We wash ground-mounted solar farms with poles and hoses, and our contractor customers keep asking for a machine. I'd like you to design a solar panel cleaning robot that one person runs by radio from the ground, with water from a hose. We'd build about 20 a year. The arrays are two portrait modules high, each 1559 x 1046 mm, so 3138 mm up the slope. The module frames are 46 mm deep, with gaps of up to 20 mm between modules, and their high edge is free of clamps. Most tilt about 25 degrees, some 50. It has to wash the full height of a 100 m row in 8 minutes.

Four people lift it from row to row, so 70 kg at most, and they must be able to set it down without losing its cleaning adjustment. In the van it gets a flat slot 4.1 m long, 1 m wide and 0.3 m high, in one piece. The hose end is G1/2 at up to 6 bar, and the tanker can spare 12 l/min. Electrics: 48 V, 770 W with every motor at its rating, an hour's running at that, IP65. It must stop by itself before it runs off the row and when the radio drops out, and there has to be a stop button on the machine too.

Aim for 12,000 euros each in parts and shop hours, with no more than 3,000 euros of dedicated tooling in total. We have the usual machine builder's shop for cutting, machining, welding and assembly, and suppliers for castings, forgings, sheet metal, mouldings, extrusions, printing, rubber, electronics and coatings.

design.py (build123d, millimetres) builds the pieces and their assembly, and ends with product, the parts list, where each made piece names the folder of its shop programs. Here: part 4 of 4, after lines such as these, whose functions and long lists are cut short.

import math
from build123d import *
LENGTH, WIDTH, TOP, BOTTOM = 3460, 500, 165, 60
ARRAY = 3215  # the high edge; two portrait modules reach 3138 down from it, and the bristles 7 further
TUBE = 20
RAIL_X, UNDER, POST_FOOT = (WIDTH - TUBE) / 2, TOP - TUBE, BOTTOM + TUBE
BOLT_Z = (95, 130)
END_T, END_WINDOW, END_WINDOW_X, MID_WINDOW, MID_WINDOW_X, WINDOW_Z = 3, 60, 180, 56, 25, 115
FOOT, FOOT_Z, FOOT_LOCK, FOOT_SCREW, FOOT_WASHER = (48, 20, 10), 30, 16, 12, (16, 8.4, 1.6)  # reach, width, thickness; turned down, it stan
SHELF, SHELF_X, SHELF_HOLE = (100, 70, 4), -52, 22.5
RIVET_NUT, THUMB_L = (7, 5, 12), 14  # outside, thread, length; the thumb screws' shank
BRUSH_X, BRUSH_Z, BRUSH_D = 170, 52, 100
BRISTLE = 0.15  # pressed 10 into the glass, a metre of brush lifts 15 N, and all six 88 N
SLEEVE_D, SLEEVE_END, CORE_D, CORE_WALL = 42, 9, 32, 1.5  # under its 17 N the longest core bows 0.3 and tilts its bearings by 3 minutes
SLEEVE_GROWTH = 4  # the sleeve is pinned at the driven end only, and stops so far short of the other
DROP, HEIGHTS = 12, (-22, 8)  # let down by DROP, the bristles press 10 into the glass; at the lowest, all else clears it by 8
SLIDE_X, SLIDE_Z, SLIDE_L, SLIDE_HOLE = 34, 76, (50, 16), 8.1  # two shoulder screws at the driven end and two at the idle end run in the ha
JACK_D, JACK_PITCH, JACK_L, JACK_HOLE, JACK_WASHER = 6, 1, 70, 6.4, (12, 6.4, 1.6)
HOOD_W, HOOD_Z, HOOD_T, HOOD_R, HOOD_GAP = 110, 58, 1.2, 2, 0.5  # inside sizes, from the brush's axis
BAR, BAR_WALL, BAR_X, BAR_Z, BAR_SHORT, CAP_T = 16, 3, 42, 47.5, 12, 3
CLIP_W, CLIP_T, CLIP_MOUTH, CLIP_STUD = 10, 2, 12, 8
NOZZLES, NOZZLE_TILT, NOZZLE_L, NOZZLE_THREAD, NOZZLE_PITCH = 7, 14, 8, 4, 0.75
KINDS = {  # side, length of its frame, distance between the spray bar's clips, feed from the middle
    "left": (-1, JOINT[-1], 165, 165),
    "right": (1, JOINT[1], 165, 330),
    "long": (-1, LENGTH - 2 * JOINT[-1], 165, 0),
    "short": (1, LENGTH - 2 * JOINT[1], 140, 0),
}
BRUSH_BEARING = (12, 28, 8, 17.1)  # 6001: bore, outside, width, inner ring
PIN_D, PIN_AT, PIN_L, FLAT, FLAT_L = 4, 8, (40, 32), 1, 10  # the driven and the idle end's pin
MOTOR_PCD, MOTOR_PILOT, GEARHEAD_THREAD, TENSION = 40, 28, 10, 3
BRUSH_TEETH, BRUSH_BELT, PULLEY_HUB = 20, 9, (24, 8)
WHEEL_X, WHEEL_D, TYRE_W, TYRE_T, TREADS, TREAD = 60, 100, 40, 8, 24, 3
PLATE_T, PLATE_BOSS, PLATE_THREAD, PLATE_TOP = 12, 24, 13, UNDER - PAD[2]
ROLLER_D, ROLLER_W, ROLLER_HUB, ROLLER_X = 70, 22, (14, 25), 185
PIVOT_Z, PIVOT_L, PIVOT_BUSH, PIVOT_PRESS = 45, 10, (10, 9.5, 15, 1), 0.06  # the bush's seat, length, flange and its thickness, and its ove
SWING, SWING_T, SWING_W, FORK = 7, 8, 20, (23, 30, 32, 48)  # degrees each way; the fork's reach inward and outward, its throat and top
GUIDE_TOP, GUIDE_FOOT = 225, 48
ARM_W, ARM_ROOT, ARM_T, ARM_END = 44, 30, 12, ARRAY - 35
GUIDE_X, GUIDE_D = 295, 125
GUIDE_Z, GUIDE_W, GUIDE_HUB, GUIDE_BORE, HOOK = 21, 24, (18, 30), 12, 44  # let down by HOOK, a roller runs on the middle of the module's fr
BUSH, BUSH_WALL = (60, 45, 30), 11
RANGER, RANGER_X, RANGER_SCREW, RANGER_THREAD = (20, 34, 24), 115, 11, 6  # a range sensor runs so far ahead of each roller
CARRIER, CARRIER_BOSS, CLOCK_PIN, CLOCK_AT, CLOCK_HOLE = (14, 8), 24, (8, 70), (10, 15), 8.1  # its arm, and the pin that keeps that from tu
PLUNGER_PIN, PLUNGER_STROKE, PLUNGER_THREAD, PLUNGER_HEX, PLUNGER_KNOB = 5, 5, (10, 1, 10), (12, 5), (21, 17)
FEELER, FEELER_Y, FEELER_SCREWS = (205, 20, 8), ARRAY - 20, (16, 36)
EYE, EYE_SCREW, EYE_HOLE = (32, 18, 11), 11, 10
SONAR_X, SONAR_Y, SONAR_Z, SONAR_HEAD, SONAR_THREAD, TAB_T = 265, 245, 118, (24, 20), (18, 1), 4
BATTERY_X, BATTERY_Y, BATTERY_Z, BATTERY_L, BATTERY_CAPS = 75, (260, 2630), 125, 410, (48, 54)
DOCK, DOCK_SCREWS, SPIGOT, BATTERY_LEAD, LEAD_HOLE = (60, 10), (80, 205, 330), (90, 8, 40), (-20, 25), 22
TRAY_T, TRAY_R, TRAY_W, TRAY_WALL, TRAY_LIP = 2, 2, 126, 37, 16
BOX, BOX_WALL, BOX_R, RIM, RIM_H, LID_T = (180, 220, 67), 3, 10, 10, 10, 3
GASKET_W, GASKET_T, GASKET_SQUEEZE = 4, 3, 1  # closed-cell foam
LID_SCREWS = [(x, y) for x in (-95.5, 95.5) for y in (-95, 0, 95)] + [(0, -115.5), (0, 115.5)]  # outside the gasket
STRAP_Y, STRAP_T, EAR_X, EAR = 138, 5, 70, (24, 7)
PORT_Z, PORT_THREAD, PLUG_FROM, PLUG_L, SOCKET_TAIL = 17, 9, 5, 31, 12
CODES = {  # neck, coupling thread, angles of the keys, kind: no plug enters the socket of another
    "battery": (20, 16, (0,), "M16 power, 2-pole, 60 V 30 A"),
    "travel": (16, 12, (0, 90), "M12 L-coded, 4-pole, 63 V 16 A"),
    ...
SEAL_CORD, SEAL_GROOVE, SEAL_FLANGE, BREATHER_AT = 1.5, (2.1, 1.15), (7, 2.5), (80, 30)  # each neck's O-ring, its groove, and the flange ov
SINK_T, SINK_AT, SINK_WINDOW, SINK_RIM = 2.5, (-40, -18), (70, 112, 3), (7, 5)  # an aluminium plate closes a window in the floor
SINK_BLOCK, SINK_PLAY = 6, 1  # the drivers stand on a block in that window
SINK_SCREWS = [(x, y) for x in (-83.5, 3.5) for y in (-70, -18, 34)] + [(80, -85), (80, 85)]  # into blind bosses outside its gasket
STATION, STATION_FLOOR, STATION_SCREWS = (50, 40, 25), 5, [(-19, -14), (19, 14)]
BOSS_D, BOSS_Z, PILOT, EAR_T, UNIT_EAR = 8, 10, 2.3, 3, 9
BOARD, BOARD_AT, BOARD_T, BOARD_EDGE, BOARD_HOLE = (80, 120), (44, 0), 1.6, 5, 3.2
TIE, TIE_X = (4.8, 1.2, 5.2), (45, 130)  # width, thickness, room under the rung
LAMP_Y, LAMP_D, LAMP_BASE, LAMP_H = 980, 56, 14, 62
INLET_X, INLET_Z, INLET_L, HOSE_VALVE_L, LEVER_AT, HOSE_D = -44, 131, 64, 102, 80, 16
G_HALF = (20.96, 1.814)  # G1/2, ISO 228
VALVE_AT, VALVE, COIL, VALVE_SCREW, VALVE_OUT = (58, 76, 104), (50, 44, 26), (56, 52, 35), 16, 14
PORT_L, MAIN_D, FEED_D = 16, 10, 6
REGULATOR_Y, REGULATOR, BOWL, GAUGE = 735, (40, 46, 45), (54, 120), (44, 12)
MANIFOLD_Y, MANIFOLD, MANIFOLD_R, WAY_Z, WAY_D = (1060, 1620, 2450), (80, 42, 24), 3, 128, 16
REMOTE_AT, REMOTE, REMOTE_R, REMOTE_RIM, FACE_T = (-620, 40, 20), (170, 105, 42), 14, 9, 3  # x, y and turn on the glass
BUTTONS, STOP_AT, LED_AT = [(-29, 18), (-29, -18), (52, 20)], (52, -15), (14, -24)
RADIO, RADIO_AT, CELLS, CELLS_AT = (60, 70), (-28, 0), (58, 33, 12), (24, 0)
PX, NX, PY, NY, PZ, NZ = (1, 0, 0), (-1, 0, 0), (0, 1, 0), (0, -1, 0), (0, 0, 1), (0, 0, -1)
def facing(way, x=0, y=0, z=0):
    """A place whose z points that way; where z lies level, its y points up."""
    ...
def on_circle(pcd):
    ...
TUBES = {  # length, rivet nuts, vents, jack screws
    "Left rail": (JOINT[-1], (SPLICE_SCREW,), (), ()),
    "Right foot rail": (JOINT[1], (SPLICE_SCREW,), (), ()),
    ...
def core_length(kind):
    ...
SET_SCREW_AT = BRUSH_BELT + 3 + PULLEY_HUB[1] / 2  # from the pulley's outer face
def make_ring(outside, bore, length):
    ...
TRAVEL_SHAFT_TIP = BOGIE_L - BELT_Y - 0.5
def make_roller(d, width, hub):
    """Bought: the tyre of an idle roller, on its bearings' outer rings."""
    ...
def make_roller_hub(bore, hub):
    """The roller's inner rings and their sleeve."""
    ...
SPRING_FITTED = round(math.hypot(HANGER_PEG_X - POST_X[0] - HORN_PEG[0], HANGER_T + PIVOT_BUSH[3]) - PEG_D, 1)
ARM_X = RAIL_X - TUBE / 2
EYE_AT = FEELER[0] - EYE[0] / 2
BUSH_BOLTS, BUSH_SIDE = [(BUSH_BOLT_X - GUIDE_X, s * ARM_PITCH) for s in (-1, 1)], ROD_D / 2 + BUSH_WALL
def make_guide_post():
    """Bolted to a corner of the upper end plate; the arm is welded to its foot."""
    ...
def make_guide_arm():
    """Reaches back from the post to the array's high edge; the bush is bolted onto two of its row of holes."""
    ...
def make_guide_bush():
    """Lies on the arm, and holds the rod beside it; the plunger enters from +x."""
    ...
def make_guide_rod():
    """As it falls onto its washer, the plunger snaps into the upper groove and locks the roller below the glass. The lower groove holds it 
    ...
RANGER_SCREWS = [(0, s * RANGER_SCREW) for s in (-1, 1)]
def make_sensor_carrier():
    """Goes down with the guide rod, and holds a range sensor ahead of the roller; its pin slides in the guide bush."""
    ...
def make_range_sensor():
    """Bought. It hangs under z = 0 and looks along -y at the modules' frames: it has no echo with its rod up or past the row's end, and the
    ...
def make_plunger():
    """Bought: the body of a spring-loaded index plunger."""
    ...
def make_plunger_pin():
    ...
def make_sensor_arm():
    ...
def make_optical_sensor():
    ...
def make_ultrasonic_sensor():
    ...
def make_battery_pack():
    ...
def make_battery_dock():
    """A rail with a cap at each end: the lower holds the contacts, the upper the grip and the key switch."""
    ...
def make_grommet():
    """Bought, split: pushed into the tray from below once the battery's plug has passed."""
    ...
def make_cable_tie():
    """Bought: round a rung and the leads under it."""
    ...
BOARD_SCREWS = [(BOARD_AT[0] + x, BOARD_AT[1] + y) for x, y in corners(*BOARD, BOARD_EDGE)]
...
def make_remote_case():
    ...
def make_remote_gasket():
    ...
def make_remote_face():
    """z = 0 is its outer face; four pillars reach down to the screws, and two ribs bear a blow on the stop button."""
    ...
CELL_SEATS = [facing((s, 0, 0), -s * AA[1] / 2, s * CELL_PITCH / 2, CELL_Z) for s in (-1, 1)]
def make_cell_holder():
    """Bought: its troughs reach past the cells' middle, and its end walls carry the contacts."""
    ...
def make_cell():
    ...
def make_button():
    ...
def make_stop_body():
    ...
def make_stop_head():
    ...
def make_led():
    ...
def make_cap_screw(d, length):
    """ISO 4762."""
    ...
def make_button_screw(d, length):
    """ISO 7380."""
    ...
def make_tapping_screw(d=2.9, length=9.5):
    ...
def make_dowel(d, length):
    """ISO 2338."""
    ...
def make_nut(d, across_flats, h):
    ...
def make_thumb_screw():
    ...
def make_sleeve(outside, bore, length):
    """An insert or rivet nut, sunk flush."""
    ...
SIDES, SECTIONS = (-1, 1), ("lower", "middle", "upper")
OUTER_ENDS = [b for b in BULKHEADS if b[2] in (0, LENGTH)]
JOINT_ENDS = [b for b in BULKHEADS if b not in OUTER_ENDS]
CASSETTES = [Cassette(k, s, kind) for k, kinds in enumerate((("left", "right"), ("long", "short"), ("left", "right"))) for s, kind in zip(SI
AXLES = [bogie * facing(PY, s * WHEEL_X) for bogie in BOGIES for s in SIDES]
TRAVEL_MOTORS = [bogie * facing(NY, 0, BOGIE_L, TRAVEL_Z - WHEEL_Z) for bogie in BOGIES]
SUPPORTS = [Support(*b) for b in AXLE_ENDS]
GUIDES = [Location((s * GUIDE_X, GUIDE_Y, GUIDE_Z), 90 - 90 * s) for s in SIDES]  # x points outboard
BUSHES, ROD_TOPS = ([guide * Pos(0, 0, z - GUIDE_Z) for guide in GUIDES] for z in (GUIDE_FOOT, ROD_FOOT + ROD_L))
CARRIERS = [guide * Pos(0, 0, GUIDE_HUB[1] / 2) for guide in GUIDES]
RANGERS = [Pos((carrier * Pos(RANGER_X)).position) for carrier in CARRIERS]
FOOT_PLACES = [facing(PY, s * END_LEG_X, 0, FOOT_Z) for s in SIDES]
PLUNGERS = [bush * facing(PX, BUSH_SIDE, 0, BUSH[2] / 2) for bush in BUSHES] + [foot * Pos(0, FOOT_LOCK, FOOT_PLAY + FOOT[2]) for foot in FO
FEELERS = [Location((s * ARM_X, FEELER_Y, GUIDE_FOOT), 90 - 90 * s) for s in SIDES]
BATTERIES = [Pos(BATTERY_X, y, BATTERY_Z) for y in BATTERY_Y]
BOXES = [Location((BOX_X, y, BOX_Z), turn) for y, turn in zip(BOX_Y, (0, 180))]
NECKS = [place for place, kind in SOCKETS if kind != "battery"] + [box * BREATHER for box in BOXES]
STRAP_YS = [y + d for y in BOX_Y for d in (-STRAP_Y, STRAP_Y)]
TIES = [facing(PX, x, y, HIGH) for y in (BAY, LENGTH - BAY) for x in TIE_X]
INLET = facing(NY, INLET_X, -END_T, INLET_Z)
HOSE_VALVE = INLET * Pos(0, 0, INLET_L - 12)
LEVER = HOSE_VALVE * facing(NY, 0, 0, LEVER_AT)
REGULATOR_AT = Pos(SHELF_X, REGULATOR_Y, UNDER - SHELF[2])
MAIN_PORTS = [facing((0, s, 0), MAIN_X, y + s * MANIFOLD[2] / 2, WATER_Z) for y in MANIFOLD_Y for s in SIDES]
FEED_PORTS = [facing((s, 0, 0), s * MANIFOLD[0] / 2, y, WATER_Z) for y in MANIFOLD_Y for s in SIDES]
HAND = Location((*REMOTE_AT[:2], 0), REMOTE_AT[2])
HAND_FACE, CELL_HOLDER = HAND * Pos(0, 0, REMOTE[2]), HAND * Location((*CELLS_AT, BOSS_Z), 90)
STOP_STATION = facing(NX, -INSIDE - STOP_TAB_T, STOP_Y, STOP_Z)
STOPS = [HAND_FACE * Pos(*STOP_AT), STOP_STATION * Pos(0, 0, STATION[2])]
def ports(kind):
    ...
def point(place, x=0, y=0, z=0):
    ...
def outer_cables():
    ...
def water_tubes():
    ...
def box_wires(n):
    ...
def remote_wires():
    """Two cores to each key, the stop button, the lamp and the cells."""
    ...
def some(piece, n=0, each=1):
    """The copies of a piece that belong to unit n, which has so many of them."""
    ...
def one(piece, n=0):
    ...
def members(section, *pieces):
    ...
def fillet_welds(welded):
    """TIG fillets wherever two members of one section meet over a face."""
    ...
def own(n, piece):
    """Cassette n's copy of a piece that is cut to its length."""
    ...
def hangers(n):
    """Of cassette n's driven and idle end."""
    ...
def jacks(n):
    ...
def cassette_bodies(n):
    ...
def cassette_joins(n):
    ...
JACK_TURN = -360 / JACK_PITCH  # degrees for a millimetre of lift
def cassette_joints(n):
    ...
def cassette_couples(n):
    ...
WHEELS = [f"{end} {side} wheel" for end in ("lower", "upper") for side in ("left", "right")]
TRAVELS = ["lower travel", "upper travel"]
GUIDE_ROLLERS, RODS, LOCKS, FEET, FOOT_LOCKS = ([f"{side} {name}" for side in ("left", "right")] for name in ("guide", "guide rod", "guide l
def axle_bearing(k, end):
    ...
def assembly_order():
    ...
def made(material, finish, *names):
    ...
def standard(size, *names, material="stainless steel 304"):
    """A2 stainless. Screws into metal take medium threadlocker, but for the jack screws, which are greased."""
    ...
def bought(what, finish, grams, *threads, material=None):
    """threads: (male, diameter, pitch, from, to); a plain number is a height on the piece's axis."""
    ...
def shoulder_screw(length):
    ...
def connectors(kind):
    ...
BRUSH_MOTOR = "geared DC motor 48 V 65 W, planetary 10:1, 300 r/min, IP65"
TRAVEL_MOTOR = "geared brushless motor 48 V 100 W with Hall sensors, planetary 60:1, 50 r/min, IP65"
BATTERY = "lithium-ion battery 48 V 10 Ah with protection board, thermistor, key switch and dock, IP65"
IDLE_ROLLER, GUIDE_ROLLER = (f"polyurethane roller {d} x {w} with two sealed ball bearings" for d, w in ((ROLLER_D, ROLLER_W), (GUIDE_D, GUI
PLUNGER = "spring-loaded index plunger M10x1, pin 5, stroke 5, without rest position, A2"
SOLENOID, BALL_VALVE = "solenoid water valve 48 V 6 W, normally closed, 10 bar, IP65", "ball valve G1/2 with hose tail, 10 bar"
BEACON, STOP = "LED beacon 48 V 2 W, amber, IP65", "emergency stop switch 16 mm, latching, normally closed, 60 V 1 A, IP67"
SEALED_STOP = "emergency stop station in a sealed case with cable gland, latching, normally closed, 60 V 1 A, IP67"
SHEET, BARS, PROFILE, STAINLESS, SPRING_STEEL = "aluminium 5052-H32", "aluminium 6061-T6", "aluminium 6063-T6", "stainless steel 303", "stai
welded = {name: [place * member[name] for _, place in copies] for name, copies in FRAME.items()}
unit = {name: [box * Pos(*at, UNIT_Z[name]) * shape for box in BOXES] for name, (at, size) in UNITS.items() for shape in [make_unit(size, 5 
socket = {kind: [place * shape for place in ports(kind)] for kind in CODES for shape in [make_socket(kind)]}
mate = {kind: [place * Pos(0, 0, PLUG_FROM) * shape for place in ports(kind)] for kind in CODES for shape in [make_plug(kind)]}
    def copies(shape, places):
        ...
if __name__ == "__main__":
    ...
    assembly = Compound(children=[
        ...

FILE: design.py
        *copies(make_guide_post(), [Pos(s * RAIL_X, LENGTH + END_T + TUBE / 2, GUIDE_FOOT) for s in SIDES]),  # Guide post
        *copies(make_guide_arm(), [Location((-ARM_X, ARM_END, GUIDE_FOOT), (0, 180, 0)), Pos(ARM_X, ARM_END, GUIDE_FOOT - ARM_T)]),  # Guide arm
        *copies(make_cap_screw(6, 40), [facing(PY, s * RAIL_X, LENGTH + END_T + TUBE, z) for s in SIDES for z in BOLT_Z]),  # Guide post bolt
        *copies(make_guide_bush(), BUSHES),  # Guide bush
        *copies(make_cap_screw(6, 40), [bush * Pos(x, y, BUSH[2]) for bush in BUSHES for x, y in BUSH_BOLTS]),  # Bush bolt
        *copies(make_guide_rod(), [carrier * Pos(0, 0, CARRIER[1]) for carrier in CARRIERS]),  # Guide rod
        *copies(make_sensor_carrier(), CARRIERS),  # Sensor carrier
        *copies(make_dowel(*CLOCK_PIN), [carrier * Pos(*CLOCK_AT) for carrier in CARRIERS]),  # Carrier pin
        *copies(make_range_sensor(), RANGERS),  # Range sensor
        *copies(make_cap_screw(3, 12), [sensor * Pos(x, y, CARRIER[1]) for sensor in RANGERS for x, y in RANGER_SCREWS]),  # Range sensor screw
        *copies(make_ring(22, 5.3, 2), ROD_TOPS),  # Rod washer
        *copies(make_button_screw(5, 12), [top * Pos(0, 0, 2) for top in ROD_TOPS]),  # Rod screw
        *copies(make_plunger(), PLUNGERS),  # Plunger
        *copies(make_plunger_pin(), PLUNGERS),  # Plunger pin
        *copies(make_roller_hub(GUIDE_BORE, GUIDE_HUB), GUIDES),  # Guide roller hub
        *copies(make_roller(GUIDE_D, GUIDE_W, GUIDE_HUB), GUIDES),  # Guide roller
        *copies(make_ring(15, 5.3, 1.2), [guide * facing(NZ, z=-GUIDE_HUB[1] / 2) for guide in GUIDES]),  # Guide washer
        *copies(make_button_screw(5, 12), [guide * facing(NZ, z=-GUIDE_HUB[1] / 2 - 1.2) for guide in GUIDES]),  # Guide screw
        *copies(make_sensor_arm(), FEELERS),  # Sensor arm
        *copies(make_button_screw(4, 16), [arm * Pos(x, 0, FEELER[2]) for arm in FEELERS for x in FEELER_SCREWS]),  # Sensor arm screw
        *copies(make_optical_sensor(), [arm * Pos(EYE_AT, 0, FEELER[2]) for arm in FEELERS]),  # Optical sensor
        *copies(make_cap_screw(3, 16), [arm * Pos(EYE_AT + s * EYE_SCREW, 0, FEELER[2] + EYE[2]) for arm in FEELERS for s in SIDES]),  # Sensor screw
        *copies(make_ultrasonic_sensor(), [Pos(s * SONAR_X, SONAR_Y, SONAR_Z + TAB_T) for s in SIDES]),  # Ultrasonic sensor
        *copies(make_nut(SONAR_THREAD[0], 24, 4), [facing(NZ, s * SONAR_X, SONAR_Y, SONAR_Z) for s in SIDES]),  # Sensor nut
        *copies(make_battery_dock(), BATTERIES),  # Battery dock
        *copies(make_battery_pack(), [b * Pos(0, BATTERY_CAPS[0], DOCK[1]) for b in BATTERIES]),  # Battery
        *copies(make_button_screw(5, 10), [b * facing(NZ, 0, y, -TRAY_T) for b in BATTERIES for y in DOCK_SCREWS]),  # Dock screw
        *copies(make_grommet(), [b * Pos(*BATTERY_LEAD) for b in BATTERIES]),  # Grommet
        *copies(make_cable_tie(), TIES),  # Cable tie
        *copies(make_box(), BOXES),  # Box
        *copies(make_sleeve(5, 4, 8), [box * Pos(x, y, BOX[2]) for box in BOXES for x, y in LID_SCREWS]),  # Lid insert
        *copies(make_gasket(opening), [box * Pos(0, 0, GASKET_Z) for box in BOXES]),  # Gasket
        *copies(make_gasket(sink_window), [box * Pos(0, 0, -GASKET_SQUEEZE) for box in BOXES]),  # Sink gasket
        *copies(make_heat_plate(), [box * Pos(0, 0, -SINK_T) for box in BOXES]),  # Heat plate
        *copies(make_tapping_screw(), [box * facing(NZ, x, y, -SINK_T) for box in BOXES for x, y in SINK_SCREWS]),  # Sink screw
        *copies(make_heat_block(), BOXES),  # Heat block
        *copies(make_cap_screw(3, 8), [box * Pos(x, y, SINK_BLOCK + EAR_T) for box in BOXES for x, y in DRIVER_SCREWS]),  # Driver screw
        *copies(make_lid(), [box * Pos(0, 0, BOX[2]) for box in BOXES]),  # Lid
        *copies(make_button_screw(4, 10), [box * Pos(x, y, BOX[2] + LID_T) for box in BOXES for x, y in LID_SCREWS]),  # Lid screw
        *unit["Travel driver"],  # Travel driver
        *unit["Brush driver"],  # Brush driver
        *unit["Contactor"],  # Contactor
        *unit["Fuse holder"],  # Fuse holder
        *copies(make_board(BOARD), [box * Pos(*BOARD_AT, BOSS_Z) for box in BOXES]),  # Control board
        *copies(make_tapping_screw(), [box * Pos(x, y, BOSS_Z + t) for box in BOXES for places, t in ((UNIT_SCREWS, EAR_T), (BOARD_SCREWS, BOARD_T)) for x, y in places]),  # Module screw
        *socket["battery"],  # Battery socket
        *socket["travel"],  # Socket
        *socket["brush"],  # Brush socket
        *socket["hall"],  # Hall socket
        *socket["sensor"],  # Sensor socket
        *socket["right edge"],  # Right edge socket
        *socket["left range"],  # Left range socket
        *socket["right range"],  # Right range socket
        *socket["link"],  # Link socket
        *socket["output"],  # Output socket
        *socket["stop"],  # Stop socket
        *mate["battery"],  # Battery plug
        *mate["travel"],  # Plug
        *mate["brush"],  # Brush plug
        *mate["hall"],  # Hall plug
        *mate["sensor"],  # Sensor plug
        *mate["right edge"],  # Right edge plug
        *mate["left range"],  # Left range plug
        *mate["right range"],  # Right range plug
        *mate["link"],  # Link plug
        *mate["output"],  # Output plug
        *mate["stop"],  # Stop plug
        *copies(make_port_cap(PLUG_FROM), ports(None)),  # Blank
        *copies(make_port_cap(8), NECKS[-len(BOXES):]),  # Breather
        *copies(make_neck_seal(16), [place * Pos(0, 0, SEAL_GROOVE[1] / 2) for place in NECKS]),  # Socket seal
        *copies(make_neck_seal(20), [place * Pos(0, 0, SEAL_GROOVE[1] / 2) for place in ports("battery")]),  # Battery socket seal
        *copies(make_nut(16, 20, 4), [place * facing(NZ, z=-BOX_WALL) for place in NECKS]),  # Socket nut
        *copies(make_nut(20, 24, 4), [place * facing(NZ, z=-BOX_WALL) for place in ports("battery")]),  # Battery socket nut
        *copies(make_strap(), [Pos(STRAP_X, y, TOP) for y in STRAP_YS]),  # Strap
        *copies(make_button_screw(4, 12), [box * Pos(x, y, EAR_Z + EAR[1]) for box in BOXES for x, y in EAR_SCREWS]),  # Ear screw
        *copies(make_sleeve(*RIVET_NUT), [Pos(x, y, TOP) for y in STRAP_YS for x in (-RAIL_X, 0)]),  # Rivet nut
        *copies(make_thumb_screw(), [Pos(x, y, TOP + STRAP_T) for y in STRAP_YS for x in (-RAIL_X, 0)]),  # Thumb screw
        Pos(SHELF_X, LAMP_Y, UNDER) * make_beacon_base(),  # Beacon base-1
        Pos(SHELF_X, LAMP_Y, UNDER + LAMP_BASE) * make_beacon_lens(),  # Beacon lens-1
        *copies(make_nut(22, 27, 6), [Pos(SHELF_X, REGULATOR_Y, UNDER), facing(NZ, SHELF_X, LAMP_Y, UNDER - SHELF[2])]),  # Neck nut
        INLET * make_inlet_union(),  # Inlet union-1
        facing(PY, INLET_X, 0, INLET_Z) * make_nut(16, 22, 6),  # Inlet nut-1
        HOSE_VALVE * make_hose_valve(),  # Hose valve-1
        LEVER * make_valve_lever(),  # Valve lever-1
        Pos(*VALVE_AT) * make_valve_body(),  # Solenoid valve-1
        Pos(*VALVE_AT[:2], VALVE_AT[2] + VALVE[2]) * make_valve_coil(),  # Valve coil-1
        *copies(make_button_screw(4, 10), [Pos(*VALVE_AT) * facing(NZ, s * VALVE_SCREW, 0, -SHELF[2]) for s in SIDES]),  # Valve screw
        REGULATOR_AT * make_regulator(),  # Filter regulator-1
        REGULATOR_AT * Pos(0, 0, NECK_H) * make_gauge(),  # Gauge-1
        *copies(make_manifold(), [facing(NY, 0, y + MANIFOLD[2] / 2, PLATE_TOP) for y in MANIFOLD_Y]),  # Manifold
        *copies(make_fitting(MAIN_D, 7), MAIN_PORTS[:-1]),  # Main fitting
        MAIN_PORTS[-1] * make_blanking_plug(),  # Blanking plug-1
        *copies(make_fitting(FEED_D, 6), FEED_PORTS),  # Feed fitting
        HAND * make_remote_case(),  # Remote case-1
        HAND_FACE * Pos(0, 0, -LEDGE_DEPTH) * make_remote_gasket(),  # Remote gasket-1
        HAND_FACE * make_remote_face(),  # Remote face-1
        HAND * Pos(*RADIO_AT, BOSS_Z) * make_board(RADIO),  # Radio board-1
        CELL_HOLDER * make_cell_holder(),  # Cell holder-1
        *copies(make_cell(), [CELL_HOLDER * seat for seat in CELL_SEATS]),  # Cell
        *copies(make_tapping_screw(), [HAND * Pos(x, y, BOSS_Z + t) for places, t in ((RADIO_SCREWS, BOARD_T), (CELL_SCREWS, EAR_T)) for x, y in places] + [HAND * facing(NZ, x, y, BOSS_Z - EAR_T - 1) for x, y in REMOTE_SCREWS]),  # Remote screw
        *copies(make_ring(6, 3, 1), [HAND * facing(NZ, x, y, BOSS_Z - EAR_T) for x, y in REMOTE_SCREWS]),  # Sealing washer
        *copies(make_button(), [HAND_FACE * Pos(x, y) for x, y in BUTTONS]),  # Push button
        *copies(make_nut(12, 14, 3), [HAND_FACE * facing(NZ, x, y, -FACE_T) for x, y in BUTTONS]),  # Button nut
        STOPS[0] * facing(NZ, z=-FACE_T) * make_nut(16, 19, 3),  # Stop nut-1
        STOPS[0] * make_stop_body(),  # Stop switch-1
        STOPS[0] * make_stop_head(),  # Stop button-1
        STOP_STATION * make_stop_station(),  # Stop station-1

        STOPS[1] * make_stop_head(),  # Station button-1
        *copies(make_cap_screw(4, 10), [STOP_STATION * Pos(x, y, STATION_FLOOR) for x, y in STATION_SCREWS]),  # Station screw
        HAND_FACE * Pos(*LED_AT, -FACE_T - 1) * make_led(),  # LED-1
    ])

    EVERY = range(len(CASSETTES))
    product = {
        "name": "Solar panel cleaning robot",
        "yearly": 20,
        "pieces": {
            **made(PROFILE, "aluminium", *[f"{kind.capitalize()} {piece}" for piece in ("spray bar", "core") for kind in KINDS]),
            **made(BARS, "aluminium", *TUBES, "Tapped post", "Plain post", "Guide post", "Guide bush", "Drive cheek", "Idle cheek", "Bearing plate", "Motor plate", "Hub", "Axle spacer", "Axle ring",
                   "Nut bar", "Standoff", "Support arm", "Buffer", "Foot", "Sensor carrier", "Heat block"),
            **made(SHEET, "aluminium", "End hanger", "Joint hanger", "Gusset", "Pad", "Shelf", "Valve shelf", "Battery tray", "Sensor tab", "End plate", "Bar cap", "Guide arm", "Sensor arm", "Strap",
                   "Packer", "Bogie pad", "Side sheet", "Stop tab", "Splice plate", "Heat plate", *[f"{kind.capitalize()} hood" for kind in KINDS]),
            **made(STAINLESS, "stainless steel", "Drive stub", "Idle stub", "Axle", "Guide rod"),
            **made(SPRING_STEEL, "stainless steel", "Support spring"),
            **made("rubber EPDM", "black rubber", "Tyre"),
            **made("foam", "black rubber", "Gasket", "Sink gasket", "Remote gasket"),
            **made(BARS, "black paint", "Manifold"),
            **made("PA12", "#dfe0e4 plastic", "Box", "Belt guard"),
            **made("PA12", "black plastic", "Travel guard"),
            **made(SHEET, "#efeee6 paint", "Lid"),
            **made("PA12", "#33447f plastic", "Remote case"),
            **made("PA12", "white plastic", "Remote face"),
            **made("FR4", "green plastic", "Control board", "Radio board"),
            **standard("ISO4762 M6x40", "Joint bolt", "Guide post bolt", "Bush bolt"), **standard("ISO2338 6x30", "Joint dowel"), **standard("ISO2338 5x16", "Pad dowel"),
            **standard("ISO4762 M5x16", "Pad screw"), **standard("ISO4762 M5x20", "Travel motor screw"), **standard("ISO7089 M5", "Flange washer"), **standard("ISO7089 M6", "Jack washer"), **standard("ISO4032 M5", "Flange nut"),
            **standard(f"ISO4017 M{JACK_D}x{JACK_L}", "Jack screw"), **standard("ISO7040 M6", "Jack nut", "Pivot nut", "Foot nut"), **standard("DIN137 M6", "Wave washer", material="stainless spring steel 301"),
            **standard("ISO4017 M4x16", "Brush motor screw"), **standard("ISO4762 M3x16", "Sensor screw"), **standard("ISO4762 M3x8", "Driver screw"), **standard("ISO4026 M4x6", "Set screw"),
            **standard("ISO7380 M6x20", "End plate screw"), **standard("ISO7380 M5x12", "Shaft screw", "Guide screw", "Rod screw"), **standard("ISO7380 M5x10", "Dock screw"),
            **standard("ISO7380 M4x16", "Sensor arm screw"), **standard("ISO7380 M4x12", "Ear screw", "Buffer screw"), **standard("ISO7380 M4x10", "Lid screw", "Hood screw", "Guard screw", "Valve screw"),
            **standard("ISO4762 M3x12", "Range sensor screw"), **standard("ISO4762 M4x10", "Station screw"), **standard("ISO2338 8x70", "Carrier pin"),
            "Splice screw": {"bought": "ISO4762 M5x16", "finish": "blackened steel", "material": "stainless steel 304"},
            **standard("TAPPING 2.9x9.5", "Module screw", "Sink screw", "Remote screw"), **standard("TAPPING 3.5x19", "Travel guard screw"),
            **standard("BEARING 6001", "Brush bearing inner", "Brush bearing outer", material="stainless steel 420"),  # sealed both sides
            **standard("BEARING 6002", "Axle bearing inner", "Axle bearing outer", material="stainless steel 420"),  # sealed both sides
            "Lid insert": {"bought": "INSERT M4x8"},
            "LED": {"bought": "LED 3", "finish": "red plastic"},
            "Foot washer": {"bought": "NYLON M8"},
            "Socket seal": {"bought": "ORING 17x1.5", "material": "rubber EPDM"},
            "Battery socket seal": {"bought": "ORING 21x1.5", "material": "rubber EPDM"},
            "Sealing washer": bought("bonded sealing washer 3 x 6 x 1, EPDM on A2", "stainless steel", 0.2, material="stainless steel 304"),
            **{name: bought(f"spring pin ISO 8752 {PIN_D}x{length}, A2", "stainless steel", 2, material="stainless spring steel 301") for name, length in zip(("Spring pin", "Idle pin"), PIN_L)},
            "Long slide screw": shoulder_screw(SLIDE_L[0]), "Slide screw": shoulder_screw(SLIDE_L[1]), "Foot screw": shoulder_screw(FOOT_SCREW),
            "Pivot screw": shoulder_screw(PIVOT_L), "Roller screw": shoulder_screw(ROLLER_HUB[1]),
            "Pivot bush": bought("flanged polymer plain bearing 8 x 10 x 9.5", "black plastic", 0.5, material="acetal (POM)"),
            "Spring peg": bought("grooved pin with neck DIN 1469 C 5x20, A2", "stainless steel", 3, material="stainless steel 304"),
            "Key": bought("parallel key DIN 6885 A 5x5x50, A4", "stainless steel", 10, material="stainless steel 316"),
            **dict.fromkeys(("Shaft washer", "Rod washer"), bought("shaft end washer 5.3 x 22 x 2, A2", "stainless steel", 6, material="stainless steel 304")),
            "Plunger": bought(PLUNGER, "stainless steel", 12, (True, *PLUNGER_THREAD[:2], 0, -PLUNGER_THREAD[2]), material="stainless steel 303"),
            "Plunger pin": bought(PLUNGER, "black plastic", 8, material="stainless steel 303"),
            **dict.fromkeys(("Rivet nut", "Splice nut"), bought("rivet nut M5, flush head, A2", "stainless steel", 2, (False, 5, 0.8, 0, -12), material="stainless steel 304")),
            "Thumb screw": bought("thumb screw M5x14 with a lobed knob", "black plastic", 7, (True, 5, 0.8, 0, -THUMB_L)),
            "Guide washer": bought("large washer ISO 7093 M5, A2", "stainless steel", 1.5, material="stainless steel 304"),
            **{f"{kind.capitalize()} brush": bought(f"roller brush sleeve {BRUSH_D} x {length}, bore {CORE_D}, {BRISTLE} nylon bristles", "#c9c7bf plastic", round(0.61 * length), material="PP")
               for kind in KINDS for length in [core_length(kind) - SLEEVE_GROWTH]},
            "Bar clip": bought(f"pipe clip {BAR} mm with an M6 stud", "black plastic", 3, (True, 6, 1, HOOD_Z - BAR_Z + CLIP_STUD, HOOD_Z - BAR_Z), material="acetal (POM)"),
            "Clip nut": bought("flanged cap nut M6, nylon", "black plastic", 1, (False, 6, 1, 0, CLIP_STUD + 1), material="PA6"),
            "Nozzle": bought("flat-fan nozzle M6x0.75 taper, 110 degrees, 0.25 l/min at 2 bar", "black plastic", 1, (True, 6, NOZZLE_PITCH, 0, -NOZZLE_THREAD), material="acetal (POM)"),
            "Feed elbow": bought("push-in swivel elbow M6x0.75 taper for 6 mm tube", "black plastic", 7, (True, 6, NOZZLE_PITCH, 0, -NOZZLE_THREAD)),
            "Brush gearhead": bought(BRUSH_MOTOR, "aluminium", 250, *[(False, 4, 0.7, (x, y, 0), (x, y, -GEARHEAD_THREAD)) for x, y in on_circle(MOTOR_PCD)]),
            "Brush motor": bought(BRUSH_MOTOR, "black paint", 640),
            "Brush motor shaft": bought(BRUSH_MOTOR, "stainless steel", 45),
            "Brush pulley": bought("timing pulley 20-5M-09, bore 12", "aluminium", 26, (False, 4, 0.7, (0, PULLEY_HUB[0] / 2, SET_SCREW_AT), (0, BRUSH_BEARING[0] / 2, SET_SCREW_AT)), material=BARS),
            "Brush belt": bought("timing belt HTD 280-5M-9", "black rubber", 10, material="rubber CR"),
            "Travel gearhead": bought(TRAVEL_MOTOR, "#3a3a3c paint", 870),
            "Travel motor": bought(TRAVEL_MOTOR, "black paint", 950),
            "Travel motor shaft": bought(TRAVEL_MOTOR, "stainless steel", 125, (False, 5, 0.8, TRAVEL_SHAFT_TIP, TRAVEL_SHAFT_TIP - 14)),
            "Travel pulley": bought("timing pulley 24-5M-15, bore 16 with keyway", "aluminium", 40, material=BARS),
            "Motor pulley": bought("timing pulley 24-5M, 38 wide without flanges, bore 16 with keyway", "aluminium", 76, material=BARS),
            "Travel belt": bought("timing belt HTD 250-5M-15", "black rubber", 15, material="rubber CR"),
            "Roller hub": bought(IDLE_ROLLER, "stainless steel", 25),
            "Roller": bought(IDLE_ROLLER, "#55565a plastic", 90),
            "Guide roller hub": bought(GUIDE_ROLLER, "stainless steel", 40),
            "Guide roller": bought(GUIDE_ROLLER, "#c9c7bf plastic", 240),
            "Optical sensor": bought("photoelectric edge sensor with background suppression, 12 V 20 mA, NPN, on while it sees the module, IP67", "#c4c6c8 plastic", 15),
            "Range sensor": bought("ultrasonic range sensor 20 to 150 mm, 12 V 45 mA, output 4 to 20 mA, IP67", "#c4c6c8 plastic", 20,
                                   *[(False, 3, 0.5, (x, y, 0), (x, y, -RANGER_THREAD)) for x, y in RANGER_SCREWS]),
            "Ultrasonic sensor": bought("ultrasonic edge sensor M18, 12 V 25 mA, NPN, on while it sees the module, IP67", "black plastic", 35, (True, *SONAR_THREAD, 0, -22)),
            "Sensor nut": bought("lock nut M18x1", "nickel", 6, (False, *SONAR_THREAD, 0, 4)),
            "Grommet": bought(f"split grommet for a {LEAD_HOLE} mm hole", "black rubber", 1, material="rubber EPDM"),
            "Cable tie": bought("cable tie 4.8 x 160, weatherproof", "white plastic", 1, material="PA6"),
            "Battery dock": bought(BATTERY, "black plastic", 550, *[(False, 5, 0.8, (0, y, 0), (0, y, DOCK[1] - 1)) for y in DOCK_SCREWS]),
            "Battery": bought(BATTERY, "#e2e0d6 paint", 2950),
            "Travel driver": bought("brushless motor driver 48 V 10 A, limited to 6 A, with electric braking and a relay that shorts the windings when unpowered", "blackened steel", 150),
            "Brush driver": bought("three-channel DC motor driver 48 V 3 x 4 A, limited to 3.5 A each", "blackened steel", 110),
            "Contactor": bought("DC contactor 60 V 40 A with mirror contact, coil 48 V 2 W", "black plastic", 55),
            "Fuse holder": bought("blade fuse 58 V 20 A in its holder", "black plastic", 15),
            **{name: piece for kind in CODES for name, piece in connectors(kind).items()},
            "Blank": bought("blanking cap M16x1.5, IP67", "black plastic", 3, (True, 16, 1.5, 0, -PORT_THREAD)),
            "Breather": bought("membrane breather M16x1.5, IP67", "black plastic", 4, (True, 16, 1.5, 0, -PORT_THREAD)),
            "Socket nut": bought("lock nut M16x1.5, flat", "nickel", 5, (False, 16, 1.5, 0, 4)),
            "Battery socket nut": bought("lock nut M20x1.5, flat", "nickel", 7, (False, 20, 1.5, 0, 4)),
            "Beacon base": bought(BEACON, "black plastic", 45, (True, 22, 1.5, 0, -16)),
            "Beacon lens": bought(BEACON, "#e8730c plastic", 40),
            "Neck nut": bought("lock nut M22x1.5", "black plastic", 3, (False, 22, 1.5, 0, 6)),
            "Inlet union": bought("bulkhead union G1/2 to 10 mm push-in", "brass", 150, (True, 16, 1.5, 0, -16), (True, *G_HALF, INLET_L - 12, INLET_L)),
            "Inlet nut": bought("lock nut M16x1.5", "brass", 11, (False, 16, 1.5, 0, 6)),
            "Hose valve": bought(BALL_VALVE, "chrome", 140, (False, *G_HALF, 0, 12)),
            "Valve lever": bought(BALL_VALVE, "#a02820 paint", 15),
            "Solenoid valve": bought(SOLENOID, "#3a3a3c paint", 220, *[(False, 4, 0.7, (s * VALVE_SCREW, 0, 0), (s * VALVE_SCREW, 0, VALVE_THREAD)) for s in SIDES]),
            "Valve coil": bought(SOLENOID, "#bcd6bf plastic", 160),
            "Filter regulator": bought("water pressure regulator with 100 mesh filter, 10 bar in, preset to 2 bar out", "#2a2927 plastic", 230, (True, 22, 1.5, 0, NECK_H), (False, 10, 1, NECK_H, NECK_H - 10)),
            "Gauge": bought("pressure gauge 44 mm, 0 to 6 bar, M10x1", "white plastic", 45, (True, 10, 1, 0, -8)),
            "Main fitting": bought("push-in fitting M10x1 for 10 mm tube", "nickel", 16, (True, 10, 1, 0, -7)),
            "Feed fitting": bought("push-in fitting M6 for 6 mm tube", "nickel", 9, (True, 6, 1, 0, -6)),
            "Blanking plug": bought("blanking plug M10x1", "nickel", 10, (True, 10, 1, 0, -7)),
            "Cell holder": bought("battery holder for two AA cells, with contacts and leads", "black plastic", 12, material="PP"),
            "Cell": {"bought": "CELL AA"},
            "Push button": bought("push button 12 mm, 24 V 1 A, IP67", "#2b1d22 plastic", 5, (True, 12, 0.75, 0, -8)),
            "Button nut": bought("lock nut M12x0.75", "nickel", 1, (False, 12, 0.75, 0, 3)),
            "Stop nut": bought("lock nut M16x1", "nickel", 2, (False, 16, 1, 0, 3)),
            "Stop switch": bought(STOP, "black plastic", 12, (True, 16, 1, 0, -8)),
            "Stop button": bought(STOP, "#e0392d plastic", 6),
            "Stop station": bought(SEALED_STOP, "#8d9094 plastic", 45),
            "Station button": bought(SEALED_STOP, "#e0392d plastic", 6),
        },
        "bodies": {
            "frame": ["Lower centre rail-1"],
            **{name: names for n in EVERY for name, names in cassette_bodies(n).items()},
            **{name: [*[one(piece, k) for piece in ("Tyre", "Hub", "Axle", "Key", "Travel pulley", "Axle spacer", "Axle ring")], *some("Axle bearing inner", k, 2)] for k, name in enumerate(WHEELS)},
            **{name: [one(piece, n) for piece in ("Travel motor shaft", "Motor pulley", "Shaft washer", "Shaft screw")] for n, name in enumerate(TRAVELS)},
            **{f"{s.name} arm": [*[one(piece, k) for piece in ("Support arm", "Pivot bush", "Roller screw", "Roller hub")], one("Spring peg", 2 * k + 1)] for k, s in enumerate(SUPPORTS)},
            **{s.name: [one("Roller", k)] for k, s in enumerate(SUPPORTS)},
            **{name: [one(piece, n) for piece in ("Guide rod", "Rod washer", "Rod screw", "Guide roller hub", "Guide washer", "Guide screw", "Sensor carrier", "Carrier pin", "Range sensor")]
               + some("Range sensor screw", n, 2) for n, name in enumerate(RODS)},
            **{name: [one("Foot", n), one("Plunger", n + 2)] for n, name in enumerate(FEET)},
            **{name: [one("Plunger pin", n)] for n, name in enumerate(LOCKS + FOOT_LOCKS)},
            **{name: [one("Guide roller", n)] for n, name in enumerate(GUIDE_ROLLERS)},
            "tap": ["Valve lever-1"],
        },
        "joins": [
            *fillet_welds(welded),
            *[join for n in EVERY for join in cassette_joins(n)],
            *[[one("Guide post", n), one("Guide arm", n), "weld"] for n in (0, 1)],
            *[join for k in range(len(AXLES)) for join in (
                [one("Tyre", k), one("Hub", k), "overmould"], [one("Key", k), one("Axle", k), "press"], [axle_bearing(k, 0)[1], one("Bearing plate", k // 2), "press"],
                [one("Pad dowel", k), one(("Bearing plate", "Motor plate")[k % 2], k // 2), "press"], *[[ring, one("Axle", k), "press"] for ring in some("Axle bearing inner", k, 2)])],
            *[[one(*pressed), one(*seat), "press"] for k in range(len(SUPPORTS)) for pressed, seat in (
                (("Joint dowel", k), ("Tapped post", 2 * (len(OUTER_ENDS) + k) + 1)), (("Pivot bush", k), ("Support arm", k)),
                (("Spring peg", 2 * k), ("Joint hanger", k)), (("Spring peg", 2 * k + 1), ("Support arm", k)))],
            *[[insert, one("Box", n), "press"] for n in (0, 1) for insert in some("Lid insert", n, len(LID_SCREWS))],  # melted in with a hot tip
            *[[one("Grommet", n), one("Battery tray", n), "press"] for n in (0, 1)],
            *[[tie, one("Rung", 2 * n + 1), "tie"] for n in (0, 1) for tie in some("Cable tie", n, len(TIE_X))],
            *[[nut, f"{end} {rail} rail-1", "crimp"] for n, end in enumerate(("Lower", "Upper")) for nut, rail in zip(some("Rivet nut", n, 4), ("box", "centre") * 2)],
            *[[one("Splice nut", i), members(k, "Left rail", "Long foot rail", "Right foot rail", "Short foot rail")[side > 0], "crimp"] for i, (k, side, *_) in enumerate(JOINT_ENDS)],
            *[[one("Carrier pin", n), one("Sensor carrier", n), "press"] for n in (0, 1)],
            *[[one("Heat block", n), one("Heat plate", n), "glue"] for n in (0, 1)],
            *[[cell, "Cell holder-1", "snap"] for cell in some("Cell", 0, 2)],
            ["LED-1", "Remote face-1", "glue"],
        ],
        "joints": [
            *[{"name": name, "type": "hinge", "on": "frame", "moves": name, "at": point(place), "axis": PY} for name, place in zip(TRAVELS + WHEELS, TRAVEL_MOTORS + AXLES)],
            *[joint for n in EVERY for joint in cassette_joints(n)],
            *[{"name": f"{s.name} arm", "type": "hinge", "on": "frame", "moves": f"{s.name} arm", "at": point(s.pivot), "axis": PY, "range": [-SWING, SWING]} for s in SUPPORTS],
            *[{"name": s.name, "type": "hinge", "on": f"{s.name} arm", "moves": s.name, "at": point(s.roller), "axis": PY} for s in SUPPORTS],
            *[{"name": name, "type": "slide", "on": "frame", "moves": name, "at": point(PLUNGERS[n]), "axis": (NX, PX)[n], "range": [0, PLUNGER_STROKE],
               "holds_by": [one("Plunger pin", n), one("Plunger", n)]} for n, name in enumerate(LOCKS)],
            *[{"name": name, "type": "slide", "on": "frame", "moves": name, "at": point(BUSHES[n], z=BUSH[2] / 2), "axis": PZ, "range": [-HOOK, 0], "after": {LOCKS[n]: PLUNGER_STROKE},
               "holds_by": [one("Plunger pin", n), one("Guide rod", n)]} for n, name in enumerate(RODS)],
            *[{"name": name, "type": "hinge", "on": rod, "moves": name, "at": point(place), "axis": PZ} for name, rod, place in zip(GUIDE_ROLLERS, RODS, GUIDES)],
            *[{"name": name, "type": "hinge", "on": "frame", "moves": name, "at": point(FOOT_PLACES[n], z=FOOT[2] / 2), "axis": PY, "after": {FOOT_LOCKS[n]: PLUNGER_STROKE},
               "holds_by": [one("Plunger pin", n + 2), "End plate-1"]} for n, name in enumerate(FEET)],
            *[{"name": name, "type": "slide", "on": FEET[n], "moves": name, "at": point(PLUNGERS[n + 2]), "axis": PY, "range": [0, PLUNGER_STROKE],
               "holds_by": [one("Plunger pin", n + 2), one("Plunger", n + 2)]} for n, name in enumerate(FOOT_LOCKS)],
            {"name": "tap", "type": "hinge", "on": "frame", "moves": "tap", "at": point(LEVER), "axis": PZ, "range": [0, 90], "holds_by": ["Valve lever-1", "Hose valve-1"]},
        ],
        "stops": [
            *[{"joint": f"{CASSETTES[n].name} height", "at": end, "between": [one("Long slide screw", 2 * n), hangers(n)[0]]} for n in EVERY for end in HEIGHTS],
            *[{"joint": f"{s.name} arm", "at": end, "between": [one("Support arm", k), one("Tapped post", 2 * (len(OUTER_ENDS) + k))]} for k, s in enumerate(SUPPORTS) for end in (-SWING, SWING)],
            *[{"joint": name, "at": end, "between": [one(piece, n), one("Guide bush", n)]} for n, name in enumerate(RODS) for end, piece in ((-HOOK, "Rod washer"), (0, "Guide rod"))],
        ],
        "springs": [{"copy": one("Support spring", k), "from": ["frame", point(s.spring)], "to": [f"{s.name} arm", point(s.spring, z=SPRING_FITTED)]} for k, s in enumerate(SUPPORTS)],
        "couples": [
            *[{"follows": name, "drive": TRAVELS[k // 2], "between": [one("Travel pulley", k), one("Motor pulley", k // 2)], "belt": one("Travel belt", k)} for k, name in enumerate(WHEELS)],
            *[couple for n in EVERY for couple in cassette_couples(n)],
        ],
        "drives": [
            # 0.32 N m x 60 x 0.75 at 50 r/min: 15.7 m/min on the 100 mm wheels
            *[{"joint": name, "by": [one("Travel gearhead", n), one("Travel motor shaft", n)], "rated": 14, "peak": 28, "speed": 300} for n, name in enumerate(TRAVELS)],
            # 0.2 N m x 10 x 0.9 at 300 r/min
            *[{"joint": f"{c.name} brush", "by": [one("Brush gearhead", n), one("Brush motor shaft", n)], "rated": 1.8, "peak": 3.6, "speed": 1800} for n, c in enumerate(CASSETTES)],
        ],
        "rolls": {"along": PX, "wheels": [[name, one("Tyre", k)] for k, name in enumerate(WHEELS)] + [[s.name, one("Roller", k)] for k, s in enumerate(SUPPORTS)], "driven_by": WHEELS[0]},
        "edge": [0, 1, ARRAY],
        "digs": [own(n, "brush") for n in EVERY],
        "beside": ["Remote case-1"],
        # Rails, alike in the lower and the upper box:
        #   48 V battery, 10 Ah, key switch -> 8 mm lead, 30 A plug -> 20 A fuse -> control board (0.4 A) and contactor (40 A); 16.9 A at the peak
        #   48 V switched, from the contactor -> travel driver (2.8 A, 6 A peak) and brush driver (three motors of 1.7 A, 3.5 A peak)
        #   12 V, 0.5 A, from the board's converter -> edge and range sensors, watchdog relays, 0.2 A in all;  3.3 V, from its regulator -> controller, supervisor, radio, RS-485
        # Stop loop, 48 V, 0.2 A: lower board -> stop station, normally closed -> the two watchdog relays of one board -> link -> the two of the other -> its contactor coil and solenoid valve
        #   so any of the four relays stops both ends. On each board the controller holds one and the supervisor the other, each by a 0.15 s timer of its own,
        #   which it restarts only on a new frame with this hand-held's address, count and CRC; the upper pair also wants both range sensors' echoes to start, and the leading one's to go on
        #   unpowered, a travel driver shorts its motor's windings, which stops the robot within 16 mm on wet glass at 50 degrees; each contactor's mirror contact is read back
        # Loads and inputs:
        #   travel motor: travel driver, 7 mm lead;  its Hall sensors: travel driver, 5 mm lead;  brush motors: brush driver, 5 mm leads, three to a box
        #   edge sensors and stop station: board inputs, 4 mm leads;  range sensors: upper board's 4 to 20 mA inputs, 4 mm leads;  solenoid valve and beacon: lower board's outputs, 4 mm leads
        #   link between the boards: RS-485 and three cores of the stop loop, 5 mm lead through the manifolds;  no holding brakes and no fans
        #   hand-held stop button: normally closed, in the supply of the hand-held radio (two AA cells)
        "cables": [*outer_cables(), *water_tubes(), *box_wires(0), *box_wires(1), *remote_wires()],
        "order": assembly_order(),
        "show": [
            {"move": dict.fromkeys(LOCKS, PLUNGER_STROKE), "seconds": 0.2},
            {"move": {**dict.fromkeys(RODS, -HOOK), **{jacks(n)[0]: -DROP * JACK_TURN for n in EVERY}}, "seconds": 0.8},
            {"move": {**dict.fromkeys(LOCKS, 0), **{f"{c.name} brush": -c.side * 360 for c in CASSETTES}}, "seconds": 0.3},
            {"move": {**{name: 900 for name in TRAVELS}, **{name: -900 * WHEEL_D / GUIDE_D for name in GUIDE_ROLLERS}, **{f"{c.name} brush": -c.side * 5760 for c in CASSETTES}}, "seconds": 3, "steady": True},
            {"move": {**{name: 0 for name in TRAVELS + GUIDE_ROLLERS}, **{f"{c.name} brush": -c.side * 11160 for c in CASSETTES}}, "seconds": 3, "steady": True},
        ],
        "spec": {
            "grams": 60000,
            # with every motor at its rating; at the usual load the two packs last about three hours
            "volts": 48, "watts": 770, "ip": 65, "run_hours": 1, "mates": [["Inlet union-1", "G1/2"]],
            # on an array tilted by 50 degrees, the whole weight's downhill part hangs on the two guide rollers
            "loads": [{"on": roller, "newtons": 225, "way": PY} for roller in some("Guide roller", 0, 2)],
            "flows": [{"of": "water", "bar": 6, "in": point(HOSE_VALVE, z=HOSE_VALVE_L - 2), "out": point(INLET, z=-22), "open": {"tap": 0}, "shut": {"tap": 90}, "bore": 7}],
        },
    }
